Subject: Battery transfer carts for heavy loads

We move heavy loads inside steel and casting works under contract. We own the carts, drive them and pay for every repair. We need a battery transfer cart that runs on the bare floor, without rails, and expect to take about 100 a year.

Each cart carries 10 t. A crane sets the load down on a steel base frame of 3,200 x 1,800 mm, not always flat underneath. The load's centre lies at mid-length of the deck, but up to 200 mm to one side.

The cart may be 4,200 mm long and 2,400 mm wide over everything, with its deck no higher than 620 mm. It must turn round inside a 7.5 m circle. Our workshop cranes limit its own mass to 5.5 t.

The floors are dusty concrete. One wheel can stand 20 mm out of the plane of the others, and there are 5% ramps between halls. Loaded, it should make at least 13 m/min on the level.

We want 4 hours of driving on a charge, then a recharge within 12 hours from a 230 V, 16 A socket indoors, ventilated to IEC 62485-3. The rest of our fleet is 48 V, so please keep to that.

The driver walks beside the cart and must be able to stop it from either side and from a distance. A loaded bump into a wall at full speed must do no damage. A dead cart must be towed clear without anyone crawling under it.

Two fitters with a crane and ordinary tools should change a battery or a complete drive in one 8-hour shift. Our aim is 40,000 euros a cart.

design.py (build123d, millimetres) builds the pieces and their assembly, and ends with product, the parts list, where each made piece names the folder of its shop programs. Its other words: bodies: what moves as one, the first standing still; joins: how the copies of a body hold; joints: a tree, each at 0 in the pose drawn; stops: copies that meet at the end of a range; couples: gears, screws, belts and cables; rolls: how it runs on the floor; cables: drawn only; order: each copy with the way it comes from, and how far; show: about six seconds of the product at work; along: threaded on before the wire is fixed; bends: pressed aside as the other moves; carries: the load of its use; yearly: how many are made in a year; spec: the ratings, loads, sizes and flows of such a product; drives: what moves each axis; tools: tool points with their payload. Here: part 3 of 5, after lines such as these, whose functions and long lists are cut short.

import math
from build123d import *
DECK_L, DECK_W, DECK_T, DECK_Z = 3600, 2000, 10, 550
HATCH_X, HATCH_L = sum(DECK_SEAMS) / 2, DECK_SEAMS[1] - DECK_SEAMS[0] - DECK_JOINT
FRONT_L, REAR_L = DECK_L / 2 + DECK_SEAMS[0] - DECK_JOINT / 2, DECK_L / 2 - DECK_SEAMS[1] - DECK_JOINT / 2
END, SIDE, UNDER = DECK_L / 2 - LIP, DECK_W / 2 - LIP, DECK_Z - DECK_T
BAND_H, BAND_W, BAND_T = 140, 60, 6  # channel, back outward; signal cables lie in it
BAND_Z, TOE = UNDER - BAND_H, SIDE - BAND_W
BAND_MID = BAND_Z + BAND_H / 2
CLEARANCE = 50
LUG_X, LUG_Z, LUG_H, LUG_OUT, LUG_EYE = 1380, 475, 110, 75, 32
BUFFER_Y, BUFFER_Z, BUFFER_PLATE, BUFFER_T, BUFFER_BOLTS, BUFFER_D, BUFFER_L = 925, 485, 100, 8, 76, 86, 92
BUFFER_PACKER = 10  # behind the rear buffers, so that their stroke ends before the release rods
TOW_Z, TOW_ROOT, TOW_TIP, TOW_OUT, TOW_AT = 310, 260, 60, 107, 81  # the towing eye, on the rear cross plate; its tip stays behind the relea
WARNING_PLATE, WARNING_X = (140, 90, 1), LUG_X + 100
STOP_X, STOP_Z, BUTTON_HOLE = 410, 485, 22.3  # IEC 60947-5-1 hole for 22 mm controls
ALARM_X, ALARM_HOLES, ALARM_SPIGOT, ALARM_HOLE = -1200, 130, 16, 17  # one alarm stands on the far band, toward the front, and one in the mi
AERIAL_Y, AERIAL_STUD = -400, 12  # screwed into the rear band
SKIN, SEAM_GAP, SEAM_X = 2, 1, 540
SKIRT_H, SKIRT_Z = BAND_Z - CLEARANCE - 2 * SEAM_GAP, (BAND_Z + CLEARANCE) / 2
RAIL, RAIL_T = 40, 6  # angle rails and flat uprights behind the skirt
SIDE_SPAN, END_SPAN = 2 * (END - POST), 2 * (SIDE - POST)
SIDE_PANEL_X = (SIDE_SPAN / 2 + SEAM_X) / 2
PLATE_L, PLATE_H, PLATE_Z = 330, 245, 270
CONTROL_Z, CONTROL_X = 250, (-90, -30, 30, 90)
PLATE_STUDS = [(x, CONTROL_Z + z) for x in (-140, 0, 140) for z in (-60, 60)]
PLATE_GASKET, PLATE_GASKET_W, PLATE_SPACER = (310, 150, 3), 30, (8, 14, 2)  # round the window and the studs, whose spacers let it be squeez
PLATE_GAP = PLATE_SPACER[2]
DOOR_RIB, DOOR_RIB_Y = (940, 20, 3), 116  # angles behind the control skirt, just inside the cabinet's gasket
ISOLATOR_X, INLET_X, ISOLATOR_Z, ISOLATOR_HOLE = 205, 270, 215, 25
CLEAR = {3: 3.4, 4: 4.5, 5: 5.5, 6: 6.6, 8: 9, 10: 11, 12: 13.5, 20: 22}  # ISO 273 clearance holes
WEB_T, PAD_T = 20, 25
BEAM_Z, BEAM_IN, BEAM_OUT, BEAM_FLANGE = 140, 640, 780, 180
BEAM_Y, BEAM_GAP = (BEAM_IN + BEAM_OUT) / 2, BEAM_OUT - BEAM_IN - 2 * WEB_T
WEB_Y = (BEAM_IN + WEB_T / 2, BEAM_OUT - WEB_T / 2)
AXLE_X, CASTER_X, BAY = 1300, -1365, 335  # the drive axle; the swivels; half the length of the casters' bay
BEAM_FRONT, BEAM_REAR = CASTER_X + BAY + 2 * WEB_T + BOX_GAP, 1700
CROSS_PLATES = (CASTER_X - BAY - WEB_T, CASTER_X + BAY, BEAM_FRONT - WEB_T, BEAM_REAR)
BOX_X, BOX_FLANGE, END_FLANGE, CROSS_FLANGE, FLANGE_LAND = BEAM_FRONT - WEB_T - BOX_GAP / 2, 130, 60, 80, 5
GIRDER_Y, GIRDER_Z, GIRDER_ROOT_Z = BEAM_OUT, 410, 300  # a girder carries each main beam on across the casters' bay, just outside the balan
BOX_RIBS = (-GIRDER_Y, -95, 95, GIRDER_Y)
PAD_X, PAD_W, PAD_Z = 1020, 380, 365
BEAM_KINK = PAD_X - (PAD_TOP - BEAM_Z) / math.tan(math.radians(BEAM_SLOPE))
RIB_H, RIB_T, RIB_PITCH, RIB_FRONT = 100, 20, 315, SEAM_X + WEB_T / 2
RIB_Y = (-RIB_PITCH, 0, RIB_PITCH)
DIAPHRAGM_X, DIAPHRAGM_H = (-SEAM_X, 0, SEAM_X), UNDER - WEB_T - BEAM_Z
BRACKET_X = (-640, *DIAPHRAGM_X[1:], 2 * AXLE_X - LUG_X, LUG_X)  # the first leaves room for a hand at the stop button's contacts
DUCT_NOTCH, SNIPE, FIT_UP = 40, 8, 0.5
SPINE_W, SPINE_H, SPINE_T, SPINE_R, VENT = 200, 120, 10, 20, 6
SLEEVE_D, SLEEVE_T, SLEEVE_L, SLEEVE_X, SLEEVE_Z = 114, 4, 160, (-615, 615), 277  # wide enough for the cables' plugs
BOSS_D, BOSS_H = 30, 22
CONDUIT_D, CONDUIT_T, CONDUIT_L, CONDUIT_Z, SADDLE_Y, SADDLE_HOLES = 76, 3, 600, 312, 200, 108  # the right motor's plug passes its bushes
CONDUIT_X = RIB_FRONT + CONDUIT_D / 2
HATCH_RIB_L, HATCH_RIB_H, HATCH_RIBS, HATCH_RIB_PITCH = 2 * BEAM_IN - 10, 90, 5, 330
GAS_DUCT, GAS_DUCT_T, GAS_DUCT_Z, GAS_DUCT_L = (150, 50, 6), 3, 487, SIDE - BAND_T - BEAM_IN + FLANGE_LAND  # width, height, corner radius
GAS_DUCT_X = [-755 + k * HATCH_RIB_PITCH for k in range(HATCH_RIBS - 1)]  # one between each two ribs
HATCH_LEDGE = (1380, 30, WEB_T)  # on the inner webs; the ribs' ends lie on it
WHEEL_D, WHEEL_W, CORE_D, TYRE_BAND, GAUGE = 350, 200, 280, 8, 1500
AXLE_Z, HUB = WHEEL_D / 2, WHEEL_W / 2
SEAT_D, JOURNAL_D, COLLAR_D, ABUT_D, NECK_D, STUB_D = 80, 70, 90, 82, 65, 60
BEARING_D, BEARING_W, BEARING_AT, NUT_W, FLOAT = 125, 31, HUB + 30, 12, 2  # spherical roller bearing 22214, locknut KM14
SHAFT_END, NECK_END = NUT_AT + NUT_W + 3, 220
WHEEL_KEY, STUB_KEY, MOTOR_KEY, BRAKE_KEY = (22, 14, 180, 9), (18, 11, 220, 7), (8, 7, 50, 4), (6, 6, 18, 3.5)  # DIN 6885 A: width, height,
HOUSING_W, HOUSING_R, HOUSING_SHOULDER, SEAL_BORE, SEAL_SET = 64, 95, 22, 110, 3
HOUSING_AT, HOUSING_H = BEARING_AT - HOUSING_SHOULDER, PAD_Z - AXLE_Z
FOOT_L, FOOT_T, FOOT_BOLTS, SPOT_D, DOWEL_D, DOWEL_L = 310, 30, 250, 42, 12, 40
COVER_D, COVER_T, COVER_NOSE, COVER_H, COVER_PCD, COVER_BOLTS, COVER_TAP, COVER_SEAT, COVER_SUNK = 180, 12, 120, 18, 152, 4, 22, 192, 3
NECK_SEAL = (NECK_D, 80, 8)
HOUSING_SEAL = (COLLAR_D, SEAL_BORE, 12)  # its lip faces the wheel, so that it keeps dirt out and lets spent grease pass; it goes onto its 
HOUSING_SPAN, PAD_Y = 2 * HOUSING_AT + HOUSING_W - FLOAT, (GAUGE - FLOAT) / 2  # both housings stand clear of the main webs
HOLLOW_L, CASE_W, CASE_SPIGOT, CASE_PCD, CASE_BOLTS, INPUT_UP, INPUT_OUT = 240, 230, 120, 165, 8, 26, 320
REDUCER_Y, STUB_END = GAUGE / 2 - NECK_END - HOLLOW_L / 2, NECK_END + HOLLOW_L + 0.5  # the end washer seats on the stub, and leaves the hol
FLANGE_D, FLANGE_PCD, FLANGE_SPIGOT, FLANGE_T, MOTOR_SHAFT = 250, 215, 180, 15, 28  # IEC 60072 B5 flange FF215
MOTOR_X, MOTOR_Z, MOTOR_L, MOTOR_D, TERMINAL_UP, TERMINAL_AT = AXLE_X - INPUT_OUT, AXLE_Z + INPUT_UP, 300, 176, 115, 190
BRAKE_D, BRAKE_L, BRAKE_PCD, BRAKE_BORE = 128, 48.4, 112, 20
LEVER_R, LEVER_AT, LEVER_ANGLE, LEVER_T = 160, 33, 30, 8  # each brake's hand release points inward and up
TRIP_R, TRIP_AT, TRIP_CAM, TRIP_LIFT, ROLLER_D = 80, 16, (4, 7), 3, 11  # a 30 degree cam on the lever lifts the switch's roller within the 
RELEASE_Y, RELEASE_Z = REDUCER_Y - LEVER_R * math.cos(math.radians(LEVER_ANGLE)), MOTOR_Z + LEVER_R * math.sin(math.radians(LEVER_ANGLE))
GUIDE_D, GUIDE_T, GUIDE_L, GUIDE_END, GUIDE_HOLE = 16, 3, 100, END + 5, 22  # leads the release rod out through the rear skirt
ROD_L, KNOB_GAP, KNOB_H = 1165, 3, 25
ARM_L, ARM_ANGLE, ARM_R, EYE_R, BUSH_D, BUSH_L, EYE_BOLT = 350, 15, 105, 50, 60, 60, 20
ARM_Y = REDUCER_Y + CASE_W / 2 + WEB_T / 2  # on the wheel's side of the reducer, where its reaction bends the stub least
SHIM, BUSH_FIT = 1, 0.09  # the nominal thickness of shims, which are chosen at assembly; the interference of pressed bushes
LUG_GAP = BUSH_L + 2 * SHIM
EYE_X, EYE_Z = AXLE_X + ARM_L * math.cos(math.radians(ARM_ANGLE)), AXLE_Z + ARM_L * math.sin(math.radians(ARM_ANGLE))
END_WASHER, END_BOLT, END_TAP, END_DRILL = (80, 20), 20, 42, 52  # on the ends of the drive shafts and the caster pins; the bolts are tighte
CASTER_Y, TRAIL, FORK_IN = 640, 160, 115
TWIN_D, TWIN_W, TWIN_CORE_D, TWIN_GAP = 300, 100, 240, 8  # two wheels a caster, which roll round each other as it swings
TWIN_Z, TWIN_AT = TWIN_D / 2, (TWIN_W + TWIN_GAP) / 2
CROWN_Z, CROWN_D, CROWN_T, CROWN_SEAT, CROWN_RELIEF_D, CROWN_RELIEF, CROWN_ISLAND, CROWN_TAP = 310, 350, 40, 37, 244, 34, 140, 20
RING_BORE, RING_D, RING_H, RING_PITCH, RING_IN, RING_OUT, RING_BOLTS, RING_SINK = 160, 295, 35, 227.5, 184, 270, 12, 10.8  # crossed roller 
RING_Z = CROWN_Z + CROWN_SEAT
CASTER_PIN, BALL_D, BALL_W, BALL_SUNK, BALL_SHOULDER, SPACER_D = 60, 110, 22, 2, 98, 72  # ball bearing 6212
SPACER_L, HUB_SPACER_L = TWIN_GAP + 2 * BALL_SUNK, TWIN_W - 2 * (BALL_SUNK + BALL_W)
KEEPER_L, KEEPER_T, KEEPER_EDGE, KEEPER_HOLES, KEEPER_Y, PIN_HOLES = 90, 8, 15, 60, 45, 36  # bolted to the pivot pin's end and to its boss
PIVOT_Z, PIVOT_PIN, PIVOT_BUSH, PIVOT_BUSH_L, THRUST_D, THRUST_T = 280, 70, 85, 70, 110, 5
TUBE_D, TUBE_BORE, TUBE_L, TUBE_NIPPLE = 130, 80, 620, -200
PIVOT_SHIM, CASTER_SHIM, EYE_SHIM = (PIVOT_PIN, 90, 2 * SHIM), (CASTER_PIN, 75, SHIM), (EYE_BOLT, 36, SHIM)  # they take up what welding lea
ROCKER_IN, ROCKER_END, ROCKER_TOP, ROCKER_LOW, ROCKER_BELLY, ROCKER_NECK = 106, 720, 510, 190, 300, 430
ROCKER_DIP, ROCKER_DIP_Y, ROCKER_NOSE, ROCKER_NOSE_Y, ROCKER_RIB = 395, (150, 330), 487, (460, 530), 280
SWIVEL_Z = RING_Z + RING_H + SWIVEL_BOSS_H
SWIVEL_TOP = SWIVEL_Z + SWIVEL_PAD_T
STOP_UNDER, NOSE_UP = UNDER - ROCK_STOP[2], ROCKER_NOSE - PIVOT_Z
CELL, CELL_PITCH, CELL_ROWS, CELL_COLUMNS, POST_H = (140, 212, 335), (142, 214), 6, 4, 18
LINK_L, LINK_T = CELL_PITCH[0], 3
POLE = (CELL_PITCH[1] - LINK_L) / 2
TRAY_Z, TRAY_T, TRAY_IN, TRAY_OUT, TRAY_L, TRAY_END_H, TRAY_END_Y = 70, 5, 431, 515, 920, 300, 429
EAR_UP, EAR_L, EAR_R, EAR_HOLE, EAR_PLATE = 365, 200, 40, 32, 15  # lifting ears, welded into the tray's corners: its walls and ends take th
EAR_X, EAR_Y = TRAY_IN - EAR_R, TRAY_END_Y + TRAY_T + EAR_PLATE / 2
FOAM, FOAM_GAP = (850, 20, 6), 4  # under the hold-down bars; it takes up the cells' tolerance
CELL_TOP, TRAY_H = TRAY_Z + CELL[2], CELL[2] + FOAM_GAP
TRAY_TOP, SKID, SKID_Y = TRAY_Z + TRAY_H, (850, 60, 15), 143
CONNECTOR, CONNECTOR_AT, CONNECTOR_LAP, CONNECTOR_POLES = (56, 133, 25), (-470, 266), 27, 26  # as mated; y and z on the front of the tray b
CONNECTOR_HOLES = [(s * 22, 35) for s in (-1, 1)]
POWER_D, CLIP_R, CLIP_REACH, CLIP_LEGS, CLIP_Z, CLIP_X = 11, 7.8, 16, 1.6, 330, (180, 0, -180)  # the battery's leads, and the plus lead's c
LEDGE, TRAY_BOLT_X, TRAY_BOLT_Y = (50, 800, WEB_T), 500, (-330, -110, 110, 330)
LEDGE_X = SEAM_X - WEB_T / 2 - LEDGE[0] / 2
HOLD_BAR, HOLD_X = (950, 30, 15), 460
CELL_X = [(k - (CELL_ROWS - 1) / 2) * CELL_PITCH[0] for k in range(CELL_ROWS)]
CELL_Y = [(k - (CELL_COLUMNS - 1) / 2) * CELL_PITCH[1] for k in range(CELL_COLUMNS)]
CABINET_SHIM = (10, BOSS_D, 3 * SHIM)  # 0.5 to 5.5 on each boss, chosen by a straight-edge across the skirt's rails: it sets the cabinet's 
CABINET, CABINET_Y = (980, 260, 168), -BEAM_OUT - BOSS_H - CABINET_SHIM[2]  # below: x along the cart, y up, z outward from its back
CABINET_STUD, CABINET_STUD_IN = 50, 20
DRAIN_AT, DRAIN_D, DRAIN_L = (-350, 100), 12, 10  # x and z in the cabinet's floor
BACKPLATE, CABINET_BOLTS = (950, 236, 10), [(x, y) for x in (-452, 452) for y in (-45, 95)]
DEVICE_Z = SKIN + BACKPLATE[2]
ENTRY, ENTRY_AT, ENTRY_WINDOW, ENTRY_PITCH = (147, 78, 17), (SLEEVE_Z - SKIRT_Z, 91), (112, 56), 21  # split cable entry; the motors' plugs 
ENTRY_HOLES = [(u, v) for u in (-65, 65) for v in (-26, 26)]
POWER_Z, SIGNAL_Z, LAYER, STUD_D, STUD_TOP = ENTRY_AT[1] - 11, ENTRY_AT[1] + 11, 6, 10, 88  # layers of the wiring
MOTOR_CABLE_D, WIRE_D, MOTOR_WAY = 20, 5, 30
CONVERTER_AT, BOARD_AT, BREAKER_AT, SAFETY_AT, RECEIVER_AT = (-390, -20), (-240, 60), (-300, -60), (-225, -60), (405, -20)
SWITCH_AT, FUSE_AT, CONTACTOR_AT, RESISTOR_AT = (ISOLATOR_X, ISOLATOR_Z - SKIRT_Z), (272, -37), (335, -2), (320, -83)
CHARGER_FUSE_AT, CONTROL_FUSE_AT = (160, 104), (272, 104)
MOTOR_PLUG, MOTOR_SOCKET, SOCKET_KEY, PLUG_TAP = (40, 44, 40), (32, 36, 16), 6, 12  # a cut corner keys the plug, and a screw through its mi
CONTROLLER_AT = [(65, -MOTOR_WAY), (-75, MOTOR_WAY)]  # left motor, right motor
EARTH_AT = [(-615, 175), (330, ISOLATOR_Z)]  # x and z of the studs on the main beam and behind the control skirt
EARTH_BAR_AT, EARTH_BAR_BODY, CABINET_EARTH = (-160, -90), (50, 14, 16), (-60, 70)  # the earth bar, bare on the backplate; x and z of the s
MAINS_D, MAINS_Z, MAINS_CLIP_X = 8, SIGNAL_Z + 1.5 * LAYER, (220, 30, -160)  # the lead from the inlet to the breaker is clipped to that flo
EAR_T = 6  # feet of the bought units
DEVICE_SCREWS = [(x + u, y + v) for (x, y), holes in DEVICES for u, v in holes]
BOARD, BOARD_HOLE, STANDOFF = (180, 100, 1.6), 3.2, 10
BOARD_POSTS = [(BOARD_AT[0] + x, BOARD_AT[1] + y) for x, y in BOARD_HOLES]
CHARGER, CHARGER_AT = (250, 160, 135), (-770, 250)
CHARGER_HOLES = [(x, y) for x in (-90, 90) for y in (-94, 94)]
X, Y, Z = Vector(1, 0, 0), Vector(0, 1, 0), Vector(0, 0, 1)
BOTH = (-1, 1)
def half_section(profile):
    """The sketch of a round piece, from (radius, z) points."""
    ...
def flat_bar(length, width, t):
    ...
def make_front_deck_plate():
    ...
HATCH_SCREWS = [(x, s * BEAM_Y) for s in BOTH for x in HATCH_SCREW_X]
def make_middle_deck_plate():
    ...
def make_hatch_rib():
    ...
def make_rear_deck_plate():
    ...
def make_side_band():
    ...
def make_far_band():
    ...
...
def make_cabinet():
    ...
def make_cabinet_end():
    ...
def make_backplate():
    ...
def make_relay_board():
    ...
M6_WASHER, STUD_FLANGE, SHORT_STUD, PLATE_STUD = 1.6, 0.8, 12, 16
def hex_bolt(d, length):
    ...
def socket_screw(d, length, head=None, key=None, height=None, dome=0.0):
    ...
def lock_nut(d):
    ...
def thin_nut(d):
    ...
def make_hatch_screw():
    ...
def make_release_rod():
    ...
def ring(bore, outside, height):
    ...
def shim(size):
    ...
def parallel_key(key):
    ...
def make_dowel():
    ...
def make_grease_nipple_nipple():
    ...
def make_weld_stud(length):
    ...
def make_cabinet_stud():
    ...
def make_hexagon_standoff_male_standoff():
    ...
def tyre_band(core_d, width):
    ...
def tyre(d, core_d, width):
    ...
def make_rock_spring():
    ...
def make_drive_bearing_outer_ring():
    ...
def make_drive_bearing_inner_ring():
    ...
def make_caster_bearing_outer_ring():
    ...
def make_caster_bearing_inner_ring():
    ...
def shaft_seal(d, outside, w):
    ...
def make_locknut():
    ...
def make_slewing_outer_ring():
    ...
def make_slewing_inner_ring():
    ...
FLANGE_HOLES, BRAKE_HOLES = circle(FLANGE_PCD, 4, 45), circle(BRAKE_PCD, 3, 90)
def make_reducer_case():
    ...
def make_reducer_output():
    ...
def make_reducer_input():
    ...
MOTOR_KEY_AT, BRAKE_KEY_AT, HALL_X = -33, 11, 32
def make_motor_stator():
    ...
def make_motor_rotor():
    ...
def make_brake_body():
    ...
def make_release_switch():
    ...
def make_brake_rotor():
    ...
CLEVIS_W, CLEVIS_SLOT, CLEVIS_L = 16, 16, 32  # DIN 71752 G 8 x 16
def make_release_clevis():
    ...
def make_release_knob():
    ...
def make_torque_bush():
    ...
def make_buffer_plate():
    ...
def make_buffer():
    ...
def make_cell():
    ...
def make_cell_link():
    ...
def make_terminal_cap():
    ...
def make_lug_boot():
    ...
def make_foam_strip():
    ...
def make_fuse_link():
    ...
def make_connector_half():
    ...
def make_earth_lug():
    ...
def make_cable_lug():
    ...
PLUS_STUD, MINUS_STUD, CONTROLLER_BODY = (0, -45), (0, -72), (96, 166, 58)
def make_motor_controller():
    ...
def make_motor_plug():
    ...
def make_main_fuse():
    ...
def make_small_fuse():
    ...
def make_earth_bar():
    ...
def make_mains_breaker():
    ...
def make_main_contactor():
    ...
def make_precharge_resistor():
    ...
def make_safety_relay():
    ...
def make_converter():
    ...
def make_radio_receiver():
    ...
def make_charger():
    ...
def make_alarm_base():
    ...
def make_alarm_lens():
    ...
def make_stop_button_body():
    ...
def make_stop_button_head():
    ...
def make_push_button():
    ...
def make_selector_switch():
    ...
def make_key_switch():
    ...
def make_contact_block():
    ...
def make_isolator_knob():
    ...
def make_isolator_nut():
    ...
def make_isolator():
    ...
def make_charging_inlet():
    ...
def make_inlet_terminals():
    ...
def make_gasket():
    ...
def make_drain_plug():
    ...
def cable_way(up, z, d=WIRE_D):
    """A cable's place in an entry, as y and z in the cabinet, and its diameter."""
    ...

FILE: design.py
SUPPLY_WAYS = {name: cable_way(column * ENTRY_PITCH, z, d) for name, column, z, d in [
    ("plus", 0, POWER_Z, POWER_D), ("minus", -1, POWER_Z, POWER_D), ("charge plus", 2, POWER_Z, 7), ("charge minus", -2, POWER_Z, 7), ("earth", -2, SIGNAL_Z, 4), ("mains", -1, SIGNAL_Z, MAINS_D),
    ("interlock", 0, SIGNAL_Z, WIRE_D), ("near stop", 1, SIGNAL_Z, WIRE_D), ("side alarm", 2, SIGNAL_Z, WIRE_D)]}
MOTOR_WAYS = {f"{hand} {name}": cable_way(s * up, z, d) for hand, s in (("left", -1), ("right", 1)) for name, up, z, d in [
    ("motor", MOTOR_WAY, ENTRY_AT[1], MOTOR_CABLE_D), ("Hall", 14, ENTRY_AT[1], WIRE_D), ("brake", 3.5, SIGNAL_Z - 7, WIRE_D)]}
MOTOR_WAYS |= {"aerial": cable_way(-10.5, SIGNAL_Z), "far stop": cable_way(-3.5, SIGNAL_Z), "rear alarm": cable_way(3.5, SIGNAL_Z), "right switch": cable_way(10.5, SIGNAL_Z + 7), "left switch": cable_way(17.5, SIGNAL_Z + 7)}


def cable_entry(ways):
    """Closes round cables that have their plugs on, seals them and grips them; its halves and rubber inserts are drawn as one"""
    with BuildPart() as entry:
        with BuildSketch():
            with Locations(ENTRY_AT):
                RectangleRounded(*ENTRY[:2], 6)
                with Locations(*ENTRY_HOLES):
                    Circle(CLEAR[5] / 2, mode=Mode.SUBTRACT)
            for y, z, d in ways.values():
                with Locations((y, z)):
                    Circle(d / 2, mode=Mode.SUBTRACT)
        extrude(amount=ENTRY[2])
    return entry.part


def tube_bush(d, wall):
    """Guards the cables from a tube's cut end"""
    r = d / 2 - wall
    with BuildPart() as bush:
        revolve(half_section([(r - 2, -12), (r - 0.5, -12), (r, -10), (r, 0), (d / 2, 0), (d / 2, 4), (r - 2, 4)]), Axis.Z)
        fillet(bush.edges().group_by(Axis.Z)[-1], 2)
    return bush.part


def make_lead_clip():
    with BuildPart() as clip:
        with BuildSketch(Plane.XZ):
            with Locations((-CLIP_REACH, 0)):
                Rectangle(CLIP_REACH + 8, CLIP_LEGS, align=(Align.MIN, Align.MIN))
            with Locations((-CLIP_REACH, CLIP_R)):
                Circle(CLIP_R)
                Circle(POWER_D / 2, mode=Mode.SUBTRACT)
        extrude(amount=7.5, both=True)
        Hole(3.2)
    return clip.part


# The mains lead's clips
P_CLIP_D = MAINS_D  # diameter of the cable, pipe or hose that it holds
P_CLIP_W = 15  # width of the steel band
P_CLIP_T = 1  # thickness of the band
P_CLIP_LINER = 1.8  # thickness of the rubber under the band
P_CLIP_BEND = 1.5  # inner radius of the upper leg's bend
P_CLIP_HOLE = 6.4  # screw hole
P_CLIP_HX = 14.0  # from the bundle's axis to the screw
P_CLIP_END = 21.5  # from the bundle's axis to the legs' end
P_CLIP_RUN = 5.0  # straight rubber on the lower leg
P_CLIP_ARC = 280  # how far the rubber goes round the loop
P_CLIP_WIDE = 17.4  # width over the rubber


def make_p_clip_band():
    r, b = P_CLIP_D / 2 + P_CLIP_LINER + P_CLIP_T / 2, P_CLIP_BEND + P_CLIP_T / 2  # to the middle of the band: the loop, the upper leg's bend
    zl, zu = r + P_CLIP_T / 2, 1.5 * P_CLIP_T + 0.2
    fall = math.asin((zl - zu - b) / (r + b))
    xb = (r + b) * math.cos(fall)
    deg = math.degrees(fall)
    with BuildPart() as band:
        with BuildLine(Plane.XZ) as path:
            Line((P_CLIP_END, P_CLIP_T / 2), (0, P_CLIP_T / 2))
            CenterArc((0, zl), r, -90, -270 - deg)
            CenterArc((xb, zu + b), b, 180 - deg, 90 + deg)
            Line((xb, zu), (P_CLIP_END, zu))
        with BuildSketch(Plane(origin=(P_CLIP_END, 0, P_CLIP_T / 2), x_dir=(0, 1, 0), z_dir=(-1, 0, 0))):
            Rectangle(P_CLIP_W, P_CLIP_T)
        sweep(path=path.line)
        with Locations((P_CLIP_HX, 0)):
            Cylinder(P_CLIP_HOLE / 2, 10, mode=Mode.SUBTRACT)
        fillet(band.edges().filter_by(Axis.Z).group_by(Axis.X)[-1], 0.4 * P_CLIP_W)  # the legs' rounded ends
    return band.part


def make_p_clip_liner():
    r = P_CLIP_D / 2 + P_CLIP_LINER  # the band's inside
    zl = r + P_CLIP_T
    with BuildPart() as liner:
        with BuildSketch(Plane.YZ) as channel:  # a channel that grips the band's edges
            with Locations((0, (P_CLIP_T + P_CLIP_LINER - 0.8) / 2)):
                Rectangle(P_CLIP_WIDE, P_CLIP_T + P_CLIP_LINER + 0.8)
            with Locations((0, P_CLIP_T / 2)):
                Rectangle(P_CLIP_W + 0.1, P_CLIP_T + 0.1, mode=Mode.SUBTRACT)
            with Locations((0, -0.5)):
                Rectangle(P_CLIP_W - 4, 1.2, mode=Mode.SUBTRACT)
        extrude(amount=P_CLIP_RUN)
        revolve(channel.sketch, axis=Axis((0, 0, zl), (0, 1, 0)), revolution_arc=P_CLIP_ARC)
        split(bisect_by=Plane.XY)  # the screw presses the lips flat on the face below
    return liner.part


def make_saddle_clamp():
    r = CONDUIT_D / 2
    with BuildPart() as saddle:
        with BuildSketch(Plane.XZ):
            Rectangle(SADDLE_HOLES + 18, 2, align=(Align.CENTER, Align.MIN))
            SlotOverall(4 * r + 4, 2 * r + 4, rotation=90)
            SlotOverall(4 * r, 2 * r, rotation=90, mode=Mode.SUBTRACT)
            Rectangle(4 * r + 20, 3 * r, align=(Align.CENTER, Align.MIN), mode=Mode.INTERSECT)
        extrude(amount=10, both=True)
        with GridLocations(SADDLE_HOLES, 0, 2, 1):
            Hole(CLEAR[6] / 2)
    return saddle.part


# ================================================================ places
def at(origin, z=Z, x=None):
    return Plane(origin, x_dir=x or (Y if abs(z.X) > 0.5 else X), z_dir=z).location


def across(x, t=0.0, side=1):
    """An upright plate across the cart, drawn in y and z: from x on, or centred on x if t is given."""
    return at((x - side * t / 2, 0, 0), X * side, Y * side)


def along(x, y, z, t):
    """An upright plate along the cart, centred on y."""
    return at((x, y + t / 2, z), -Y)


def on(place, points, z=0.0):
    return [place * Pos(x, y, z) for x, y in points]


FLIP = Rot(180, 0, 0)
BEHIND = Pos(0, 0, -SKIN) * FLIP  # on the back of a panel
KEYED = Plane((0, 0, 0), x_dir=Z, z_dir=X).location  # a key along a shaft, on its +x side
SIDES = [at((0, s * SIDE, 0), Y * s, X * -s) for s in BOTH]  # outer faces: x to the right, y up, z outward
ENDS = [at((s * END, 0, 0), X * s, Y * s) for s in BOTH]
RAIL_WAYS = [Pos(0, CLEARANCE, -SKIN) * Rot(-90, 0, 0), Pos(0, BAND_Z, -SKIN) * Rot(0, 0, 180) * Rot(-90, 0, 0)]
SIDE_PANELS = [face * Pos(s * SIDE_PANEL_X, SKIRT_Z, -SKIN) for face in SIDES for s in BOTH]
MIDDLE_PANELS, END_PANELS = ([face * Pos(0, SKIRT_Z, -SKIN) for face in faces] for faces in (SIDES, ENDS))
BUFFERS = [face * Pos(s * BUFFER_Y, BUFFER_Z, t) for face, t in zip(ENDS, (0, BUFFER_PACKER)) for s in BOTH]
LIFTING_WARNINGS = [face * Pos(s * WARNING_X, BAND_MID) for face in SIDES for s in BOTH]
RELEASE_WARNINGS = [ENDS[1] * Pos(s * RELEASE_Y, BAND_MID) for s in BOTH]
STOPS = [face * Pos(-STOP_X, STOP_Z) for face in SIDES]
CONTROLS = [SIDES[0] * Pos(x, CONTROL_Z, PLATE_GAP + SKIN) for x in CONTROL_X]
ISOLATOR, INLET = (SIDES[0] * Pos(x, ISOLATOR_Z) for x in (ISOLATOR_X, INLET_X))
IN_CABINET = at((0, CABINET_Y, SKIRT_Z), -Y)
DRAIN = IN_CABINET * at((DRAIN_AT[0], -CABINET[1] / 2, DRAIN_AT[1]), -Y)
ON_CHARGER = at((CHARGER_AT[0], -BEAM_OUT - BOSS_H, CHARGER_AT[1]), -Y)
CABINET_WALL = IN_CABINET * at((0, 0, 0), X, Y)  # x up, y outward, z along the cart
ENTRY_SCREWS = [IN_CABINET * at((s * CABINET[0] / 2, ENTRY_AT[0] + u, ENTRY_AT[1] + v), X * s) for s in BOTH for u, v in ENTRY_HOLES]
MOTOR_PLUGS = on(IN_CABINET, [(x, y + ENTRY_AT[0]) for x, y in CONTROLLER_AT], DEVICE_Z + CONTROLLER_BODY[2])
ALARMS, AERIAL = [SIDES[1] * Pos(-ALARM_X, BAND_MID), ENDS[1] * Pos(0, BAND_MID)], ENDS[1] * Pos(AERIAL_Y, BAND_MID)
SLEEVES, CONDUIT = [along(x, s * BEAM_Y, SLEEVE_Z - FIT_UP, 0) for s in BOTH for x in SLEEVE_X], along(CONDUIT_X, 0, CONDUIT_Z, 0)  # the far sleeves let air in
SADDLES = [at((RIB_FRONT, s * SADDLE_Y, CONDUIT_Z), X, Z) for s in BOTH]
AXLES = [at((AXLE_X, s * GAUGE / 2, AXLE_Z), Y * s, X * -s) for s in BOTH]
INWARD = Rot(0, 180, 0)
HOUSINGS = [place for axle in AXLES for place in (axle * INWARD * Pos(0, 0, HOUSING_AT), axle * Pos(0, 0, HOUSING_AT - FLOAT))]
JOURNALS = [axle * way * Pos(0, 0, BEARING_AT + BEARING_W / 2) for axle in AXLES for way in (INWARD, Location())]
REDUCERS = [along(AXLE_X, s * REDUCER_Y, AXLE_Z, 0) for s in BOTH]
MOTORS = [at((MOTOR_X, s * REDUCER_Y, MOTOR_Z), -X, -Y) for s in BOTH]
BRAKES = [motor * Pos(0, 0, MOTOR_L) * Rot(0, 0, turn) for motor, turn in zip(MOTORS, (180 - 2 * LEVER_ANGLE, 0))]
TRIPS = [brake * Rot(0, 0, LEVER_ANGLE) * Pos(TRIP_R, 0, TRIP_AT) for brake in BRAKES]
LEVER_X, LEVERS = MOTOR_X - MOTOR_L - LEVER_AT, [Vector(0, s * (RELEASE_Y - REDUCER_Y), RELEASE_Z - MOTOR_Z).normalized() for s in BOTH]
CLEVISES = [at((LEVER_X, y, z), X, lever) for (y, z), lever in zip(RELEASE_HOLES, LEVERS)]
CLEVIS_PINS = [clevis * at((0, 0, 0), Y * s) for clevis, s in zip(CLEVISES, BOTH)]  # z points down
GUIDES = [at((GUIDE_END, y, z), X) for y, z in RELEASE_HOLES]
SWIVELS = [Pos(CASTER_X, s * CASTER_Y, 0) for s in BOTH]
CASTER_AXLES = [along(CASTER_X + TRAIL, s * CASTER_Y, TWIN_Z, 0) for s in BOTH]
CASTER_HALVES = [axle * way for axle in CASTER_AXLES for way in (Location(), INWARD)]
TWINS = [axle * Pos(0, 0, -s * TWIN_AT) for axle in CASTER_AXLES for s in BOTH]
TWIN_BEARINGS = [twin * Pos(0, 0, -s * (HUB_SPACER_L + BALL_W) / 2) for twin in TWINS for s in BOTH]
SHAFT_ENDS = [axle * INWARD * Pos(0, 0, STUB_END) for axle in AXLES] + [half * Pos(0, 0, FORK_IN + PAD_T) for half in CASTER_HALVES]
PIVOT = at((CASTER_X, 0, PIVOT_Z), X)
PIVOT_HALVES = [PIVOT * INWARD, PIVOT]
KEEPER = PIVOT_HALVES[0] * Pos(0, 0, BAY + BOSS_L)
POLE_Y = CELL_Y[-1] + POLE
# Every second row is turned round, so that each link joins a plus pole to a minus pole: 0 V at the lug of the first row, 8 V more a row, 48 V at the lug of the last.
CELLS = [Pos(x, y, TRAY_Z) * Rot(0, 0, 180 * (k % 2)) for k, x in enumerate(CELL_X) for y in CELL_Y]
POLE_TOP = CELL_TOP + POST_H
LINKS = [Pos(x, y + CELL_PITCH[1] / 2, POLE_TOP) * Rot(0, 0, 90) for x in CELL_X for y in CELL_Y[:-1]]
LINKS += [Pos(x + LINK_L / 2, POLE_Y * (-1) ** k, POLE_TOP) for k, x in enumerate(CELL_X[:-1])]
FUSE_LINK = LINKS.pop(2 * (CELL_COLUMNS - 1))  # between two ribs of the lift-off plate
LINK_EYES = [place * Rot(0, 0, turn) * Pos(-LINK_L / 2, 0) for place in [*LINKS, FUSE_LINK] for turn in (0, 180)]
END_LUGS = [at((s * CELL_X[-1], -POLE_Y, POLE_TOP), Z, X * -s) for s in BOTH]  # minus, plus; they point away from the tray's ears
POLES = LINK_EYES + END_LUGS

CLIPS = [at((x, -TRAY_END_Y - TRAY_T, CLIP_Z + CLIP_REACH), -Y, Z) for x in CLIP_X]
ON_CONNECTOR = at((-SEAM_X - WEB_T / 2, *CONNECTOR_AT), -X, -Z)
EARTHS = [at((EARTH_AT[0][0], -BEAM_OUT, EARTH_AT[0][1]), -Y), at((EARTH_AT[1][0], SKIN - SIDE, EARTH_AT[1][1]), Y, -Z), IN_CABINET * at((CABINET_EARTH[0], -CABINET_IN, CABINET_EARTH[1]), Y, -X)]
MAINS_CLIPS = [IN_CABINET * at((x, -CABINET_IN, MAINS_Z + P_CLIP_HX), Y, Z) for x in MAINS_CLIP_X]

if __name__ == "__main__":
    main_web, main_flange, main_diaphragm, box_diaphragm, cable_sleeve = make_main_web(), make_main_flange(), make_main_diaphragm(), make_box_diaphragm(), make_cable_sleeve()
    beam_lid, hatch_rib, hatch_ledge, hatch_screw, corner_post, lifting_lug, lug_stiffener = make_beam_lid(), make_hatch_rib(), make_hatch_ledge(), make_hatch_screw(), make_corner_post(), make_lifting_lug(), make_lug_stiffener()
    cross_plate, end_flange, cross_flange, deck_rib, bay_girder = make_cross_plate(), make_end_flange(), make_cross_flange(), make_deck_rib(), make_bay_girder()
    band_bracket, drive_pad, torque_lug, rock_stop, tray_ledge = make_band_bracket(), make_drive_pad(), make_torque_lug(), make_rock_stop(), make_tray_ledge()
    mounting_boss, pivot_boss, side_rail, end_rail, plain_upright, seam_upright = make_mounting_boss(), make_pivot_boss(), make_side_rail(), make_end_rail(), make_upright(), make_seam_upright()
    side_skirt, skirt_tab, buffer_pad, buffer_plate, buffer = make_side_skirt(), make_skirt_tab(), make_buffer_pad(), make_buffer_plate(), make_buffer()
    drive_core, caster_core, drive_shaft, wheel_spacer = make_drive_wheel_core(), make_caster_wheel_core(), make_drive_shaft(), make_wheel_spacer()
    drive_band, drive_tyre, caster_band, caster_tyre = tyre_band(CORE_D, WHEEL_W), tyre(WHEEL_D, CORE_D, WHEEL_W), tyre_band(TWIN_CORE_D, TWIN_W), tyre(TWIN_D, TWIN_CORE_D, TWIN_W)
    housing, seal_cover, blind_cover, torque_arm, torque_bush, end_washer = make_bearing_housing(), make_seal_cover(), make_blind_cover(), make_torque_arm(), make_torque_bush(), make_end_washer()
    drive_outer, drive_inner, locknut, dowel, nipple = make_drive_bearing_outer_ring(), make_drive_bearing_inner_ring(), make_locknut(), make_dowel(), make_grease_nipple_nipple()
    case, output, pinion, stator, rotor, brake_body, brake_rotor = make_reducer_case(), make_reducer_output(), make_reducer_input(), make_motor_stator(), make_motor_rotor(), make_brake_body(), make_brake_rotor()
    release_guide, release_rod, release_clevis, release_knob, jam_nut = make_release_guide(), make_release_rod(), make_release_clevis(), make_release_knob(), thin_nut(8)
    wheel_key, stub_key, motor_key, brake_key = (parallel_key(key) for key in (WHEEL_KEY, STUB_KEY, MOTOR_KEY, BRAKE_KEY))
    housing_seal, neck_seal = shaft_seal(*HOUSING_SEAL), shaft_seal(*NECK_SEAL)
    crown, cheek, caster_pin, caster_spacer, hub_spacer = make_fork_crown(), make_fork_cheek(), make_caster_pin(), make_caster_spacer(), make_hub_spacer()
    eye_shim, caster_shim, pivot_shim = shim(EYE_SHIM), shim(CASTER_SHIM), shim(PIVOT_SHIM)
    ball_outer, ball_inner, slewing_outer, slewing_inner = make_caster_bearing_outer_ring(), make_caster_bearing_inner_ring(), make_slewing_outer_ring(), make_slewing_inner_ring()
    balance_plate, balance_diaphragm, swivel_pad, pivot_bush, rock_spring = make_balance_plate(), make_balance_diaphragm(), make_swivel_pad(), make_pivot_bush(), make_rock_spring()
    tray_end, hold_bar, cell, cell_link, cable_lug = make_tray_end(), make_hold_down_bar(), make_cell(), make_cell_link(), make_cable_lug()
    tray_skid, foam_strip, connector_half, lead_clip, small_fuse, earth_lug = make_tray_skid(), make_foam_strip(), make_connector_half(), make_lead_clip(), make_small_fuse(), make_earth_lug()
    controller, cabinet_end, standoff, saddle, alarm_base, alarm_lens = make_motor_controller(), make_cabinet_end(), make_hexagon_standoff_male_standoff(), make_saddle_clamp(), make_alarm_base(), make_alarm_lens()
    sleeve_bush, conduit_bush, clip_band, clip_liner = tube_bush(SLEEVE_D, SLEEVE_T), tube_bush(CONDUIT_D, CONDUIT_T), make_p_clip_band(), make_p_clip_liner()
    far_web, vent_duct, tray_ear, terminal_cap, lug_boot, release_switch, motor_plug = make_far_web(), make_vent_duct(), make_tray_ear(), make_terminal_cap(), make_lug_boot(), make_release_switch(), make_motor_plug()
    door_rib, plate_stud, plate_spacer, cabinet_stud, cabinet_shim, m10_nut = make_door_rib(), make_weld_stud(PLATE_STUD), shim(PLATE_SPACER), make_cabinet_stud(), shim(CABINET_SHIM), lock_nut(10)
    stop_body, stop_head, contact_block, weld_stud = make_stop_button_body(), make_stop_button_head(), make_contact_block(), make_weld_stud(SHORT_STUD)
    m8x16, m8x25, m8x35, m10x25 = (hex_bolt(*size) for size in [(8, 16), (8, 25), (8, 35), (10, 25)])
    m12x25, m12x40, m20x55, m20x130 = (hex_bolt(*size) for size in [(12, 25), (12, 40), (20, 55), (20, 130)])
    m5_nut, m6_nut, m8_nut, m20_nut, m6_washer, m20_washer = lock_nut(5), lock_nut(6), lock_nut(8), lock_nut(20), ring(6.4, 12, M6_WASHER), ring(21, 37, 3)
    s5x14, s5x30, s6x12, s6x35, s6x60, s8x30, s10x40, s10x60, s12x35 = (socket_screw(*size) for size in [(5, 14), (5, 30), (6, 12), (6, 35), (6, 60), (8, 30), (10, 40), (10, 60), (12, 35)])
    skirt_screw, board_screw = socket_screw(6, 8, 10.5, 4, 3.3, 2.8), socket_screw(3, 6, 5.7, 2, 1.65, 1.4)
    buffer_packer, warning_plate = make_buffer_packer(), flat_bar(*WARNING_PLATE)
    assembly = Compound(children=[
        Pos((FRONT_L - DECK_L) / 2, 0, UNDER) * make_front_deck_plate(),  # Front deck plate-1
        Pos(HATCH_X, 0, UNDER) * make_middle_deck_plate(),  # Middle deck plate-1
        *[across(HATCH_X + (k - (HATCH_RIBS - 1) / 2) * HATCH_RIB_PITCH, RIB_T) * Pos(0, UNDER) * hatch_rib for k in range(HATCH_RIBS)],  # Hatch rib
        *[Pos(HATCH_X + x, y, DECK_Z) * hatch_screw for x, y in HATCH_SCREWS],  # Hatch screw
        Pos((DECK_L - REAR_L) / 2, 0, UNDER) * make_rear_deck_plate(),  # Rear deck plate-1
        SIDES[0] * Pos(0, BAND_MID) * FLIP * make_side_band(),  # Side band-1
        SIDES[1] * Pos(0, BAND_MID) * FLIP * make_far_band(),  # Far band-1
        ENDS[0] * Pos(0, BAND_MID) * FLIP * make_end_band(),  # End band-1
        ENDS[1] * Pos(0, BAND_MID) * FLIP * make_rear_band(),  # Rear band-1
        *[face * Pos(s * BUFFER_Y, BAND_MID, -BAND_T) * FLIP * buffer_pad for face in ENDS for s in BOTH],  # Buffer pad
        *[Pos(x * END, y * SIDE, CLEARANCE) * Rot(0, 0, 90 * k) * corner_post for k, (x, y) in enumerate([(-1, -1), (1, -1), (1, 1), (-1, 1)])],  # Corner post
        *[across(x * LUG_X, WEB_T, s) * Pos(SIDE, LUG_Z) * lifting_lug for s in BOTH for x in BOTH],  # Lifting lug
        *[across(-LUG_X, WEB_T, s) * lug_stiffener for s in BOTH],  # Lug stiffener
        *[along(0, -y, 0, WEB_T) * main_web for y in WEB_Y],  # Main web
        *[along(0, y, 0, WEB_T) * far_web for y in WEB_Y],  # Far web
        *[at((x, SIDE - BAND_T, GAS_DUCT_Z), -Y) * vent_duct for x in GAS_DUCT_X],  # Vent duct
        *[Pos(BEAM_KINK, s * BEAM_Y, BEAM_Z) * main_flange for s in BOTH],  # Main flange
        *[across(x, WEB_T) * Pos(s * BEAM_Y, BEAM_Z + DIAPHRAGM_H / 2) * main_diaphragm for s in BOTH for x in DIAPHRAGM_X],  # Main diaphragm
        *[Pos(BEAM_LID_X, s * BEAM_Y, UNDER - WEB_T) * beam_lid for s in BOTH],  # Beam lid
        *[Pos(HATCH_X, s * (BEAM_IN - HATCH_LEDGE[1] / 2), UNDER - HATCH_RIB_H - HATCH_LEDGE[2]) * hatch_ledge for s in BOTH],  # Hatch ledge
        *[place * cable_sleeve for place in SLEEVES],  # Cable sleeve
        *[place * way * Pos(0, 0, SLEEVE_L / 2) * sleeve_bush for way in (Location(), FLIP) for place in SLEEVES[:2]],  # Sleeve bush
        *[across(x) * cross_plate for x in CROSS_PLATES],  # Cross plate
        *[along(BOX_X, y, (UNDER + BEAM_Z) / 2, WEB_T) * box_diaphragm for y in BOX_RIBS],  # Box diaphragm
        at((BOX_X, 0, BEAM_Z), -Z, Y) * make_box_flange(),  # Box flange-1
        *[at((s * (BEAM_REAR - FLANGE_LAND + END_FLANGE / 2), 0, BEAM_Z), -Z, Y) * end_flange for s in BOTH],  # End flange
        across(-SEAM_X, WEB_T) * make_tray_beam(),  # Tray beam-1
        across(SEAM_X, WEB_T) * make_cross_beam(),  # Cross beam-1
        *[at((s * (SEAM_X - WEB_T / 2 - FLANGE_LAND + CROSS_FLANGE / 2), 0, BEAM_Z), -Z, Y) * cross_flange for s in BOTH],  # Cross flange
        across(PAD_X) * make_drive_cross_beam(),  # Drive cross beam-1
        *[along((RIB_FRONT + BEAM_REAR) / 2, y, UNDER - RIB_H / 2, RIB_T) * deck_rib for y in RIB_Y],  # Deck rib
        Pos(CASTER_X, 0, UNDER - SPINE_H / 2) * make_spine(),  # Spine-1
        *[along(CASTER_X, s * GIRDER_Y, 0, WEB_T) * bay_girder for s in BOTH],  # Bay girder
        *[across(x, WEB_T, s) * band_bracket for s in BOTH for x in BRACKET_X],  # Band bracket
        *[Pos(AXLE_X, s * PAD_Y, PAD_Z) * drive_pad for s in BOTH],  # Drive pad
        *[along(EYE_X, s * (ARM_Y + u * (LUG_GAP + WEB_T) / 2), EYE_Z, WEB_T) * torque_lug for s in BOTH for u in BOTH],  # Torque lug
        *[place * Pos(0, 0, STOP_UNDER) * rock_stop for place in SWIVELS],  # Rock stop
        *[Pos(-GUIDE_L / 2, 0, -FIT_UP) * place * release_guide for place in GUIDES],  # Release guide
        Pos(BEAM_REAR + WEB_T, 0, TOW_Z - WEB_T / 2) * make_towing_eye(),  # Towing eye-1
        *[at((s * LEDGE_X, 0, TRAY_TOP - TRAY_T - LEDGE[2]), Z, Y * s) * tray_ledge for s in BOTH],  # Tray ledge
        *[place * mounting_boss for place in on(IN_CABINET, CABINET_BOLTS, -BOSS_H - CABINET_SHIM[2]) + on(ON_CHARGER, CHARGER_HOLES, -BOSS_H)],  # Mounting boss
        *[half * Pos(0, 0, BAY) * pivot_boss for half in PIVOT_HALVES],  # Pivot boss
        *[face * way * side_rail for way in RAIL_WAYS for face in SIDES],  # Side rail
        *[face * way * end_rail for way in RAIL_WAYS for face in ENDS],  # End rail
        *[face * Pos(s * (SIDE_SPAN - RAIL) / 2, SKIRT_Z, -SKIN) * plain_upright for face in SIDES for s in BOTH],  # Upright
        *[face * Pos(s * (END_SPAN - RAIL) / 2, SKIRT_Z, -SKIN) * plain_upright for face in ENDS for s in BOTH],  # Upright
        *[face * Pos(0, SKIRT_Z, -SKIN) * skirt_tab for face in ENDS],  # Skirt tab
        *[face * Pos(s * SEAM_X, SKIRT_Z, -SKIN) * seam_upright for face in SIDES for s in BOTH],  # Seam upright
        *[place * side_skirt for place in SIDE_PANELS],  # Side skirt
        END_PANELS[0] * make_end_skirt(),  # End skirt-1
        END_PANELS[1] * make_rear_skirt(),  # Rear skirt-1
        MIDDLE_PANELS[0] * make_control_skirt(),  # Control skirt-1
        *[MIDDLE_PANELS[0] * Rot(0, 0, turn) * Pos(0, DOOR_RIB_Y) * FLIP * door_rib for turn in (0, 180)],  # Door rib
        MIDDLE_PANELS[1] * make_middle_skirt(),  # Middle skirt-1
        *[place * skirt_screw for panels, screws in ((SIDE_PANELS, SIDE_SCREWS), (MIDDLE_PANELS, MIDDLE_SCREWS), (END_PANELS, END_SCREWS)) for panel in panels for place in on(panel, screws, SKIN)],  # Skirt screw
        *[place * Pos(0, 0, -BUFFER_PACKER) * buffer_packer for place in BUFFERS[2:]],  # Buffer packer
        *[place * buffer_plate for place in BUFFERS],  # Buffer plate
        *[place * buffer for place in BUFFERS],  # Buffer
        *[place * Pos(u * BUFFER_BOLTS / 2, v * BUFFER_BOLTS / 2, BUFFER_T) * m8x25 for place in BUFFERS[:2] for u in BOTH for v in BOTH],  # Buffer bolt
        *[place * Pos(u * BUFFER_BOLTS / 2, v * BUFFER_BOLTS / 2, BUFFER_T) * m8x35 for place in BUFFERS[2:] for u in BOTH for v in BOTH],  # Rear buffer bolt
        *[place * warning_plate for place in LIFTING_WARNINGS],  # Lifting warning
        *[place * warning_plate for place in RELEASE_WARNINGS],  # Release warning
        *[place * stop_body for place in STOPS],  # Emergency stop button body
        *[place * stop_head for place in STOPS],  # Emergency stop button head
        *[place * Pos(0, 0, -BAND_T) * FLIP * contact_block for place in STOPS],  # Emergency stop contacts
        SIDES[0] * Pos(0, PLATE_Z, PLATE_GAP) * make_control_plate(),  # Control plate-1
        SIDES[0] * Pos(0, CONTROL_Z, PLATE_GAP - PLATE_GASKET[2]) * make_plate_gasket(),  # Plate gasket-1
        *[place * plate_spacer for place in on(SIDES[0], PLATE_STUDS)],  # Plate spacer
        *[place * FLIP * plate_stud for place in on(SIDES[0], PLATE_STUDS, PLATE_GAP)],  # Weld stud
        *[place * FLIP * m6_washer for place in on(SIDES[0], PLATE_STUDS, -SKIN)],  # Plate washer
        *[place * FLIP * m6_nut for place in on(SIDES[0], PLATE_STUDS, -SKIN - M6_WASHER)],  # Plate nut
        CONTROLS[0] * make_key_switch(),  # Key switch-1
        CONTROLS[1] * make_push_button(),  # Stop key-1
        CONTROLS[2] * make_push_button(),  # Start key-1
        CONTROLS[3] * make_selector_switch(),  # Speed selector-1
        CONTROLS[0] * BEHIND * contact_block,  # Key switch contacts-1
        CONTROLS[1] * BEHIND * contact_block,  # Stop key contacts-1
        CONTROLS[2] * BEHIND * contact_block,  # Start key contacts-1
        CONTROLS[3] * BEHIND * contact_block,  # Selector contacts-1
        ISOLATOR * make_isolator_knob(),  # Isolator knob-1
        ISOLATOR * BEHIND * make_isolator_nut(),  # Isolator nut-1
        INLET * make_charging_inlet(),  # Charging inlet-1
        INLET * BEHIND * make_inlet_terminals(),  # Inlet terminals-1
        *[axle * drive_shaft for axle in AXLES],  # Drive shaft
        *[axle * drive_core for axle in AXLES],  # Drive wheel core
        *[axle * Pos(0, 0, -HUB) * drive_band for axle in AXLES],  # Tyre band
        *[axle * Pos(0, 0, -HUB) * drive_tyre for axle in AXLES],  # Tyre
        *[axle * Pos(SEAT_D / 2 - WHEEL_KEY[3], 0) * KEYED * wheel_key for axle in AXLES],  # Wheel key
        *[axle * Pos(STUB_D / 2 - STUB_KEY[3], 0, STUB_KEY_AT) * KEYED * stub_key for axle in AXLES],  # Reducer key
        *[axle * wheel_spacer for axle in AXLES],  # Wheel spacer
        *[place * housing for place in HOUSINGS],  # Bearing housing
        *[place * Pos(0, 0, SEAL_SET + HOUSING_SEAL[2]) * FLIP * housing_seal for place in HOUSINGS],  # Housing seal
        *[place * drive_outer for place in JOURNALS],  # Drive bearing outer ring
        *[place * drive_inner for place in JOURNALS],  # Drive bearing inner ring
        *[place * Pos(0, 0, BEARING_W / 2) * locknut for place in JOURNALS],  # Locknut
        *[place * Pos(0, 0, HOUSING_W) * seal_cover for place in HOUSINGS[::2]],  # Seal cover
        *[place * Pos(0, 0, HOUSING_W + COVER_H) * FLIP * neck_seal for place in HOUSINGS[::2]],  # Cover seal
        *[place * Pos(0, 0, HOUSING_W) * blind_cover for place in HOUSINGS[1::2]],  # Blind cover
        *[spot * m10x25 for place in HOUSINGS for spot in on(place, COVER_HOLES, HOUSING_W + COVER_T)],  # Cover bolt
        *[place * at((0, HOUSING_H - DOWEL_L / 2, HOUSING_W / 2), Y) * dowel for place in HOUSINGS],  # Dowel
        *[place * at((s * FOOT_BOLTS / 2, HOUSING_H - FOOT_T, HOUSING_W / 2), -Y) * m20_washer for place in HOUSINGS for s in BOTH],  # Housing washer
        *[place * at((s * FOOT_BOLTS / 2, HOUSING_H - FOOT_T - 3, HOUSING_W / 2), -Y) * m20x55 for place in HOUSINGS for s in BOTH],  # Housing bolt
        *[at((place * Pos(0, -NIPPLE_SPOT[1], NIPPLE_AT)).position, -Z, X) * nipple for place in HOUSINGS],  # Grease nipple
        PIVOT * at((0, -TUBE_SPOT, TUBE_NIPPLE), -Y, -Z) * nipple,  # Grease nipple-5
        *[place * case for place in REDUCERS],  # Reducer case
        *[axle * Pos(0, 0, -NECK_END - HOLLOW_L / 2) * output for axle in AXLES],  # Reducer output
        *[place * pinion for place in MOTORS],  # Reducer input
        *[place * end_washer for place in SHAFT_ENDS],  # End washer
        *[place * Pos(0, 0, END_WASHER[1]) * m20x55 for place in SHAFT_ENDS],  # End bolt
        *[along(AXLE_X, s * ARM_Y, AXLE_Z, WEB_T) * Rot(0, 0, ARM_ANGLE) * torque_arm for s in BOTH],  # Torque arm
        *[at((AXLE_X + x, s * (ARM_Y + WEB_T / 2), AXLE_Z + z), Y * s) * m12x40 for s in BOTH for x, z in CASE_HOLES],  # Arm bolt
        *[along(EYE_X, s * ARM_Y, EYE_Z, 0) * torque_bush for s in BOTH],  # Torque bush
        *[at((EYE_X, s * ARM_Y + u * BUSH_L / 2, EYE_Z), Y * u) * eye_shim for s in BOTH for u in BOTH],  # Eye shim
        *[at((EYE_X, s * (ARM_Y - LUG_GAP / 2 - WEB_T), EYE_Z), Y * -s) * m20x130 for s in BOTH],  # Eye bolt
        *[at((EYE_X, s * (ARM_Y + LUG_GAP / 2 + WEB_T), EYE_Z), Y * s) * m20_nut for s in BOTH],  # Eye nut
        *[place * stator for place in MOTORS],  # Motor stator
        *[place * rotor for place in MOTORS],  # Motor rotor
        *[place * Pos(MOTOR_SHAFT / 2 - MOTOR_KEY[3], 0, MOTOR_KEY_AT) * KEYED * motor_key for place in MOTORS],  # Motor key
        *[place * Pos(BRAKE_BORE / 2 - BRAKE_KEY[3], 0, MOTOR_L + BRAKE_KEY_AT) * KEYED * brake_key for place in MOTORS],  # Brake key
        *[spot * s12x35 for place in MOTORS for spot in on(place, FLANGE_HOLES, FLANGE_T)],  # Motor screw
        *[place * brake_body for place in BRAKES],  # Brake body
        *[place * release_switch for place in TRIPS],  # Release switch
        *[place * Pos(0, 0, MOTOR_L) * brake_rotor for place in MOTORS],  # Brake rotor
        *[spot * s6x60 for place in MOTORS for spot in on(place, BRAKE_HOLES, MOTOR_L + BRAKE_L)],  # Brake screw
        *[place * release_clevis for place in CLEVISES],  # Release clevis
        *[place * Pos(0, 0, CLEVIS_W / 2) * s8x30 for place in CLEVIS_PINS],  # Clevis screw
        *[place * FLIP * Pos(0, 0, CLEVIS_W / 2) * m8_nut for place in CLEVIS_PINS],  # Clevis nut
        *[place * Pos(0, 0, CLEVIS_SLOT + ROD_L) * release_rod for place in CLEVISES],  # Release rod
        *[place * Pos(0, 0, CLEVIS_L) * jam_nut for place in CLEVISES],  # Jam nut
        *[place * Pos(0, 0, KNOB_GAP) * release_knob for place in GUIDES],  # Release knob
        *[place * Pos(0, 0, KNOB_GAP + KNOB_H) * m8_nut for place in GUIDES],  # Rod nut
        *[across(CASTER_X + s * (ROCKER_IN + PAD_T / 2), PAD_T) * balance_plate for s in BOTH],  # Balance plate
        *[along(CASTER_X, s * ROCKER_RIB, (SWIVEL_TOP + ROCKER_LOW) / 2, WEB_T) * balance_diaphragm for s in BOTH],  # Balance diaphragm
        at((CASTER_X, 0, ROCKER_LOW), -Z, Y) * make_balance_floor(),  # Balance floor-1
        at((CASTER_X, 0, ROCKER_DIP - 15), -Z, Y) * make_balance_lid(),  # Balance lid-1
        *[at((CASTER_X, s * CASTER_Y, SWIVEL_Z), -Z, Y * s) * swivel_pad for s in BOTH],  # Swivel pad
        *[place * Pos(0, 0, SWIVEL_TOP) * rock_spring for place in SWIVELS],  # Rock spring
        PIVOT * make_pivot_tube(),  # Pivot tube-1
        *[half * Pos(0, 0, TUBE_L / 2) * pivot_bush for half in PIVOT_HALVES],  # Pivot bush
        *[half * Pos(0, 0, BAY - COLLAR_L) * FLIP * pivot_shim for half in PIVOT_HALVES],  # Pivot shim
        KEEPER * make_pivot_pin(),  # Pivot pin-1
        *[place * Pos(0, 0, RING_Z) * slewing_outer for place in SWIVELS],  # Slewing bearing outer ring
        *[place * Pos(0, 0, RING_Z) * slewing_inner for place in SWIVELS],  # Slewing bearing inner ring
        *[spot * s10x40 for place in SWIVELS for spot in on(place, CROWN_HOLES, RING_Z + RING_H - RING_SINK)],  # Crown screw
        *[spot * s10x60 for place in SWIVELS for spot in on(place, SWIVEL_HOLES, SWIVEL_TOP)],  # Swivel screw
        *[place * Pos(0, 0, CROWN_Z) * crown for place in SWIVELS],  # Fork crown
        *[axle * Pos(0, 0, z) * cheek for axle in CASTER_AXLES for z in (FORK_IN, -FORK_IN - PAD_T)],  # Fork cheek
        *[twin * caster_core for twin in TWINS],  # Caster wheel core
        *[twin * Pos(0, 0, -TWIN_W / 2) * caster_band for twin in TWINS],  # Caster tyre band
        *[twin * Pos(0, 0, -TWIN_W / 2) * caster_tyre for twin in TWINS],  # Caster tyre
        *[place * ball_outer for place in TWIN_BEARINGS],  # Caster bearing outer ring
        *[place * ball_inner for place in TWIN_BEARINGS],  # Caster bearing inner ring
        *[twin * Pos(0, 0, -HUB_SPACER_L / 2) * hub_spacer for twin in TWINS],  # Hub spacer
        *[axle * Pos(0, 0, 2 * k * TWIN_AT - SPACER_L / 2) * caster_spacer for axle in CASTER_AXLES for k in (1, 0, -1)],  # Caster spacer
        *[half * Pos(0, 0, FORK_IN - SHIM) * caster_shim for half in CASTER_HALVES],  # Caster shim
        *[axle * caster_pin for axle in CASTER_AXLES],  # Caster pin

        KEEPER * make_keeper_plate(),  # Keeper plate-1
        *[place * m10x25 for place in on(KEEPER, KEEPER_BOLTS + PIN_BOLTS, KEEPER_T)],  # Keeper bolt
        Pos(0, 0, TRAY_Z) * make_battery_tray(),  # Battery tray-1
        *[along(0, s * (TRAY_END_Y + TRAY_T / 2), TRAY_Z, TRAY_T) * tray_end for s in BOTH],  # Tray end
        *[along(u * EAR_X, s * EAR_Y, TRAY_Z + EAR_UP, EAR_PLATE) * tray_ear for s in BOTH for u in BOTH],  # Tray ear
        *[Pos(0, s * SKID_Y, TRAY_Z - TRAY_T - SKID[2]) * tray_skid for s in BOTH],  # Tray skid
        *[place * cell for place in CELLS],  # Battery cell
        *[Pos(0, y, TRAY_TOP) * hold_bar for y in CELL_Y],  # Hold-down bar
        *[Pos(0, y, TRAY_TOP - FOAM[2]) * foam_strip for y in CELL_Y],  # Foam strip
        *[Pos(x, y, TRAY_TOP + HOLD_BAR[2]) * m8x35 for x, y in HOLD_SCREWS],  # Hold-down bolt
        *[at((x, y, TRAY_TOP - TRAY_T), -Z) * m8_nut for x, y in HOLD_SCREWS],  # Hold-down nut
        *[place * cell_link for place in LINKS],  # Cell link
        FUSE_LINK * make_fuse_link(),  # Fuse link-1
        *[place * cable_lug for place in END_LUGS],  # Battery terminal lug
        *[place * Pos(0, 0, LINK_T) * m8x16 for place in POLES],  # Terminal bolt
        *[place * terminal_cap for place in LINK_EYES],  # Terminal cap
        *[place * lug_boot for place in END_LUGS],  # Lug boot
        *[place * weld_stud for place in CLIPS + MAINS_CLIPS],  # Clip stud
        *[place * Pos(0, 0, STUD_FLANGE) * lead_clip for place in CLIPS],  # Lead clip
        *[place * Pos(0, 0, STUD_FLANGE + CLIP_LEGS) * m6_nut for place in CLIPS],  # Clip nut
        *[place * Pos(-P_CLIP_HX, 0, STUD_FLANGE) * clip_band for place in MAINS_CLIPS],  # Mains clip band
        *[place * Pos(-P_CLIP_HX, 0, STUD_FLANGE) * clip_liner for place in MAINS_CLIPS],  # Mains clip liner
        *[place * Pos(0, 0, STUD_FLANGE + 2 * P_CLIP_T + 0.2) * m6_nut for place in MAINS_CLIPS],  # Clip nut
        *[Pos(x, y, TRAY_TOP) * m12x25 for x, y in TRAY_BOLTS],  # Tray bolt
        ON_CONNECTOR * connector_half,  # Battery socket-1
        ON_CONNECTOR * Pos(0, 0, CONNECTOR[2]) * FLIP * connector_half,  # Battery plug-1
        *[place * s6x35 for place in on(ON_CONNECTOR, CONNECTOR_HOLES, CONNECTOR[2])],  # Socket screw
        IN_CABINET * make_cabinet(),  # Cabinet-1
        *[CABINET_WALL * Pos(0, 0, z) * cabinet_end for z in (-CABINET[0] / 2, CABINET[0] / 2 - SKIN)],  # Cabinet end
        IN_CABINET * Pos(0, 0, CABINET[2]) * make_gasket(),  # Gasket-1
        IN_CABINET * Pos(0, 0, SKIN) * make_backplate(),  # Backplate-1
        *[place * cabinet_stud for place in on(IN_CABINET, CABINET_BOLTS, CABINET_STUD - CABINET_STUD_IN - CABINET_SHIM[2])],  # Cabinet stud
        *[place * cabinet_shim for place in on(IN_CABINET, CABINET_BOLTS, -CABINET_SHIM[2])],  # Cabinet shim
        *[place * m10_nut for place in on(IN_CABINET, CABINET_BOLTS, DEVICE_Z)],  # Cabinet nut
        DRAIN * make_drain_plug(),  # Drain plug-1
        DRAIN * BEHIND * thin_nut(DRAIN_D),  # Drain nut-1
        *[place * m10x25 for place in on(ON_CHARGER, CHARGER_HOLES, EAR_T)],  # Mounting bolt
        CABINET_WALL * Pos(0, 0, -CABINET[0] / 2 - ENTRY[2]) * cable_entry(SUPPLY_WAYS),  # Supply cable entry-1
        CABINET_WALL * Pos(0, 0, CABINET[0] / 2) * cable_entry(MOTOR_WAYS),  # Motor cable entry-1
        *[place * Pos(0, 0, ENTRY[2]) * s5x30 for place in ENTRY_SCREWS],  # Entry screw
        *[place * BEHIND * m5_nut for place in ENTRY_SCREWS],  # Entry nut
        *[place * controller for place in on(IN_CABINET, CONTROLLER_AT, DEVICE_Z)],  # Motor controller
        *[place * motor_plug for place in MOTOR_PLUGS],  # Motor plug
        *[place * Pos(0, 0, MOTOR_PLUG[2]) * s5x30 for place in MOTOR_PLUGS],  # Plug screw
        IN_CABINET * Pos(*SWITCH_AT, DEVICE_Z) * make_isolator(),  # Isolator switch-1
        IN_CABINET * Pos(*FUSE_AT, DEVICE_Z) * make_main_fuse(),  # Main fuse-1
        IN_CABINET * Pos(*CHARGER_FUSE_AT, DEVICE_Z) * small_fuse,  # Charger fuse-1
        IN_CABINET * Pos(*CONTROL_FUSE_AT, DEVICE_Z) * small_fuse,  # Control fuse-1
        IN_CABINET * Pos(*BREAKER_AT, DEVICE_Z) * make_mains_breaker(),  # Mains breaker-1
        IN_CABINET * Pos(*EARTH_BAR_AT, DEVICE_Z) * make_earth_bar(),  # Earth bar-1
        IN_CABINET * Pos(*CONTACTOR_AT, DEVICE_Z) * make_main_contactor(),  # Main contactor-1
        IN_CABINET * Pos(*RESISTOR_AT, DEVICE_Z) * make_precharge_resistor(),  # Precharge resistor-1
        IN_CABINET * Pos(*SAFETY_AT, DEVICE_Z) * make_safety_relay(),  # Safety relay-1
        IN_CABINET * Pos(*CONVERTER_AT, DEVICE_Z) * make_converter(),  # Converter-1
        IN_CABINET * Pos(*RECEIVER_AT, DEVICE_Z) * make_radio_receiver(),  # Radio receiver-1
        *[place * s5x14 for place in on(IN_CABINET, DEVICE_SCREWS, DEVICE_Z + EAR_T)],  # Device screw
        *[place * standoff for place in on(IN_CABINET, BOARD_POSTS, DEVICE_Z)],  # Standoff
        IN_CABINET * Pos(*BOARD_AT, DEVICE_Z + STANDOFF) * make_relay_board(),  # Relay board-1
        *[place * board_screw for place in on(IN_CABINET, BOARD_POSTS, DEVICE_Z + STANDOFF + BOARD[2])],  # Board screw
        ON_CHARGER * make_charger(),  # Charger-1
        *[place * weld_stud for place in EARTHS],  # Earth stud
        *[place * Pos(0, 0, STUD_FLANGE) * earth_lug for place in EARTHS],  # Earth lug
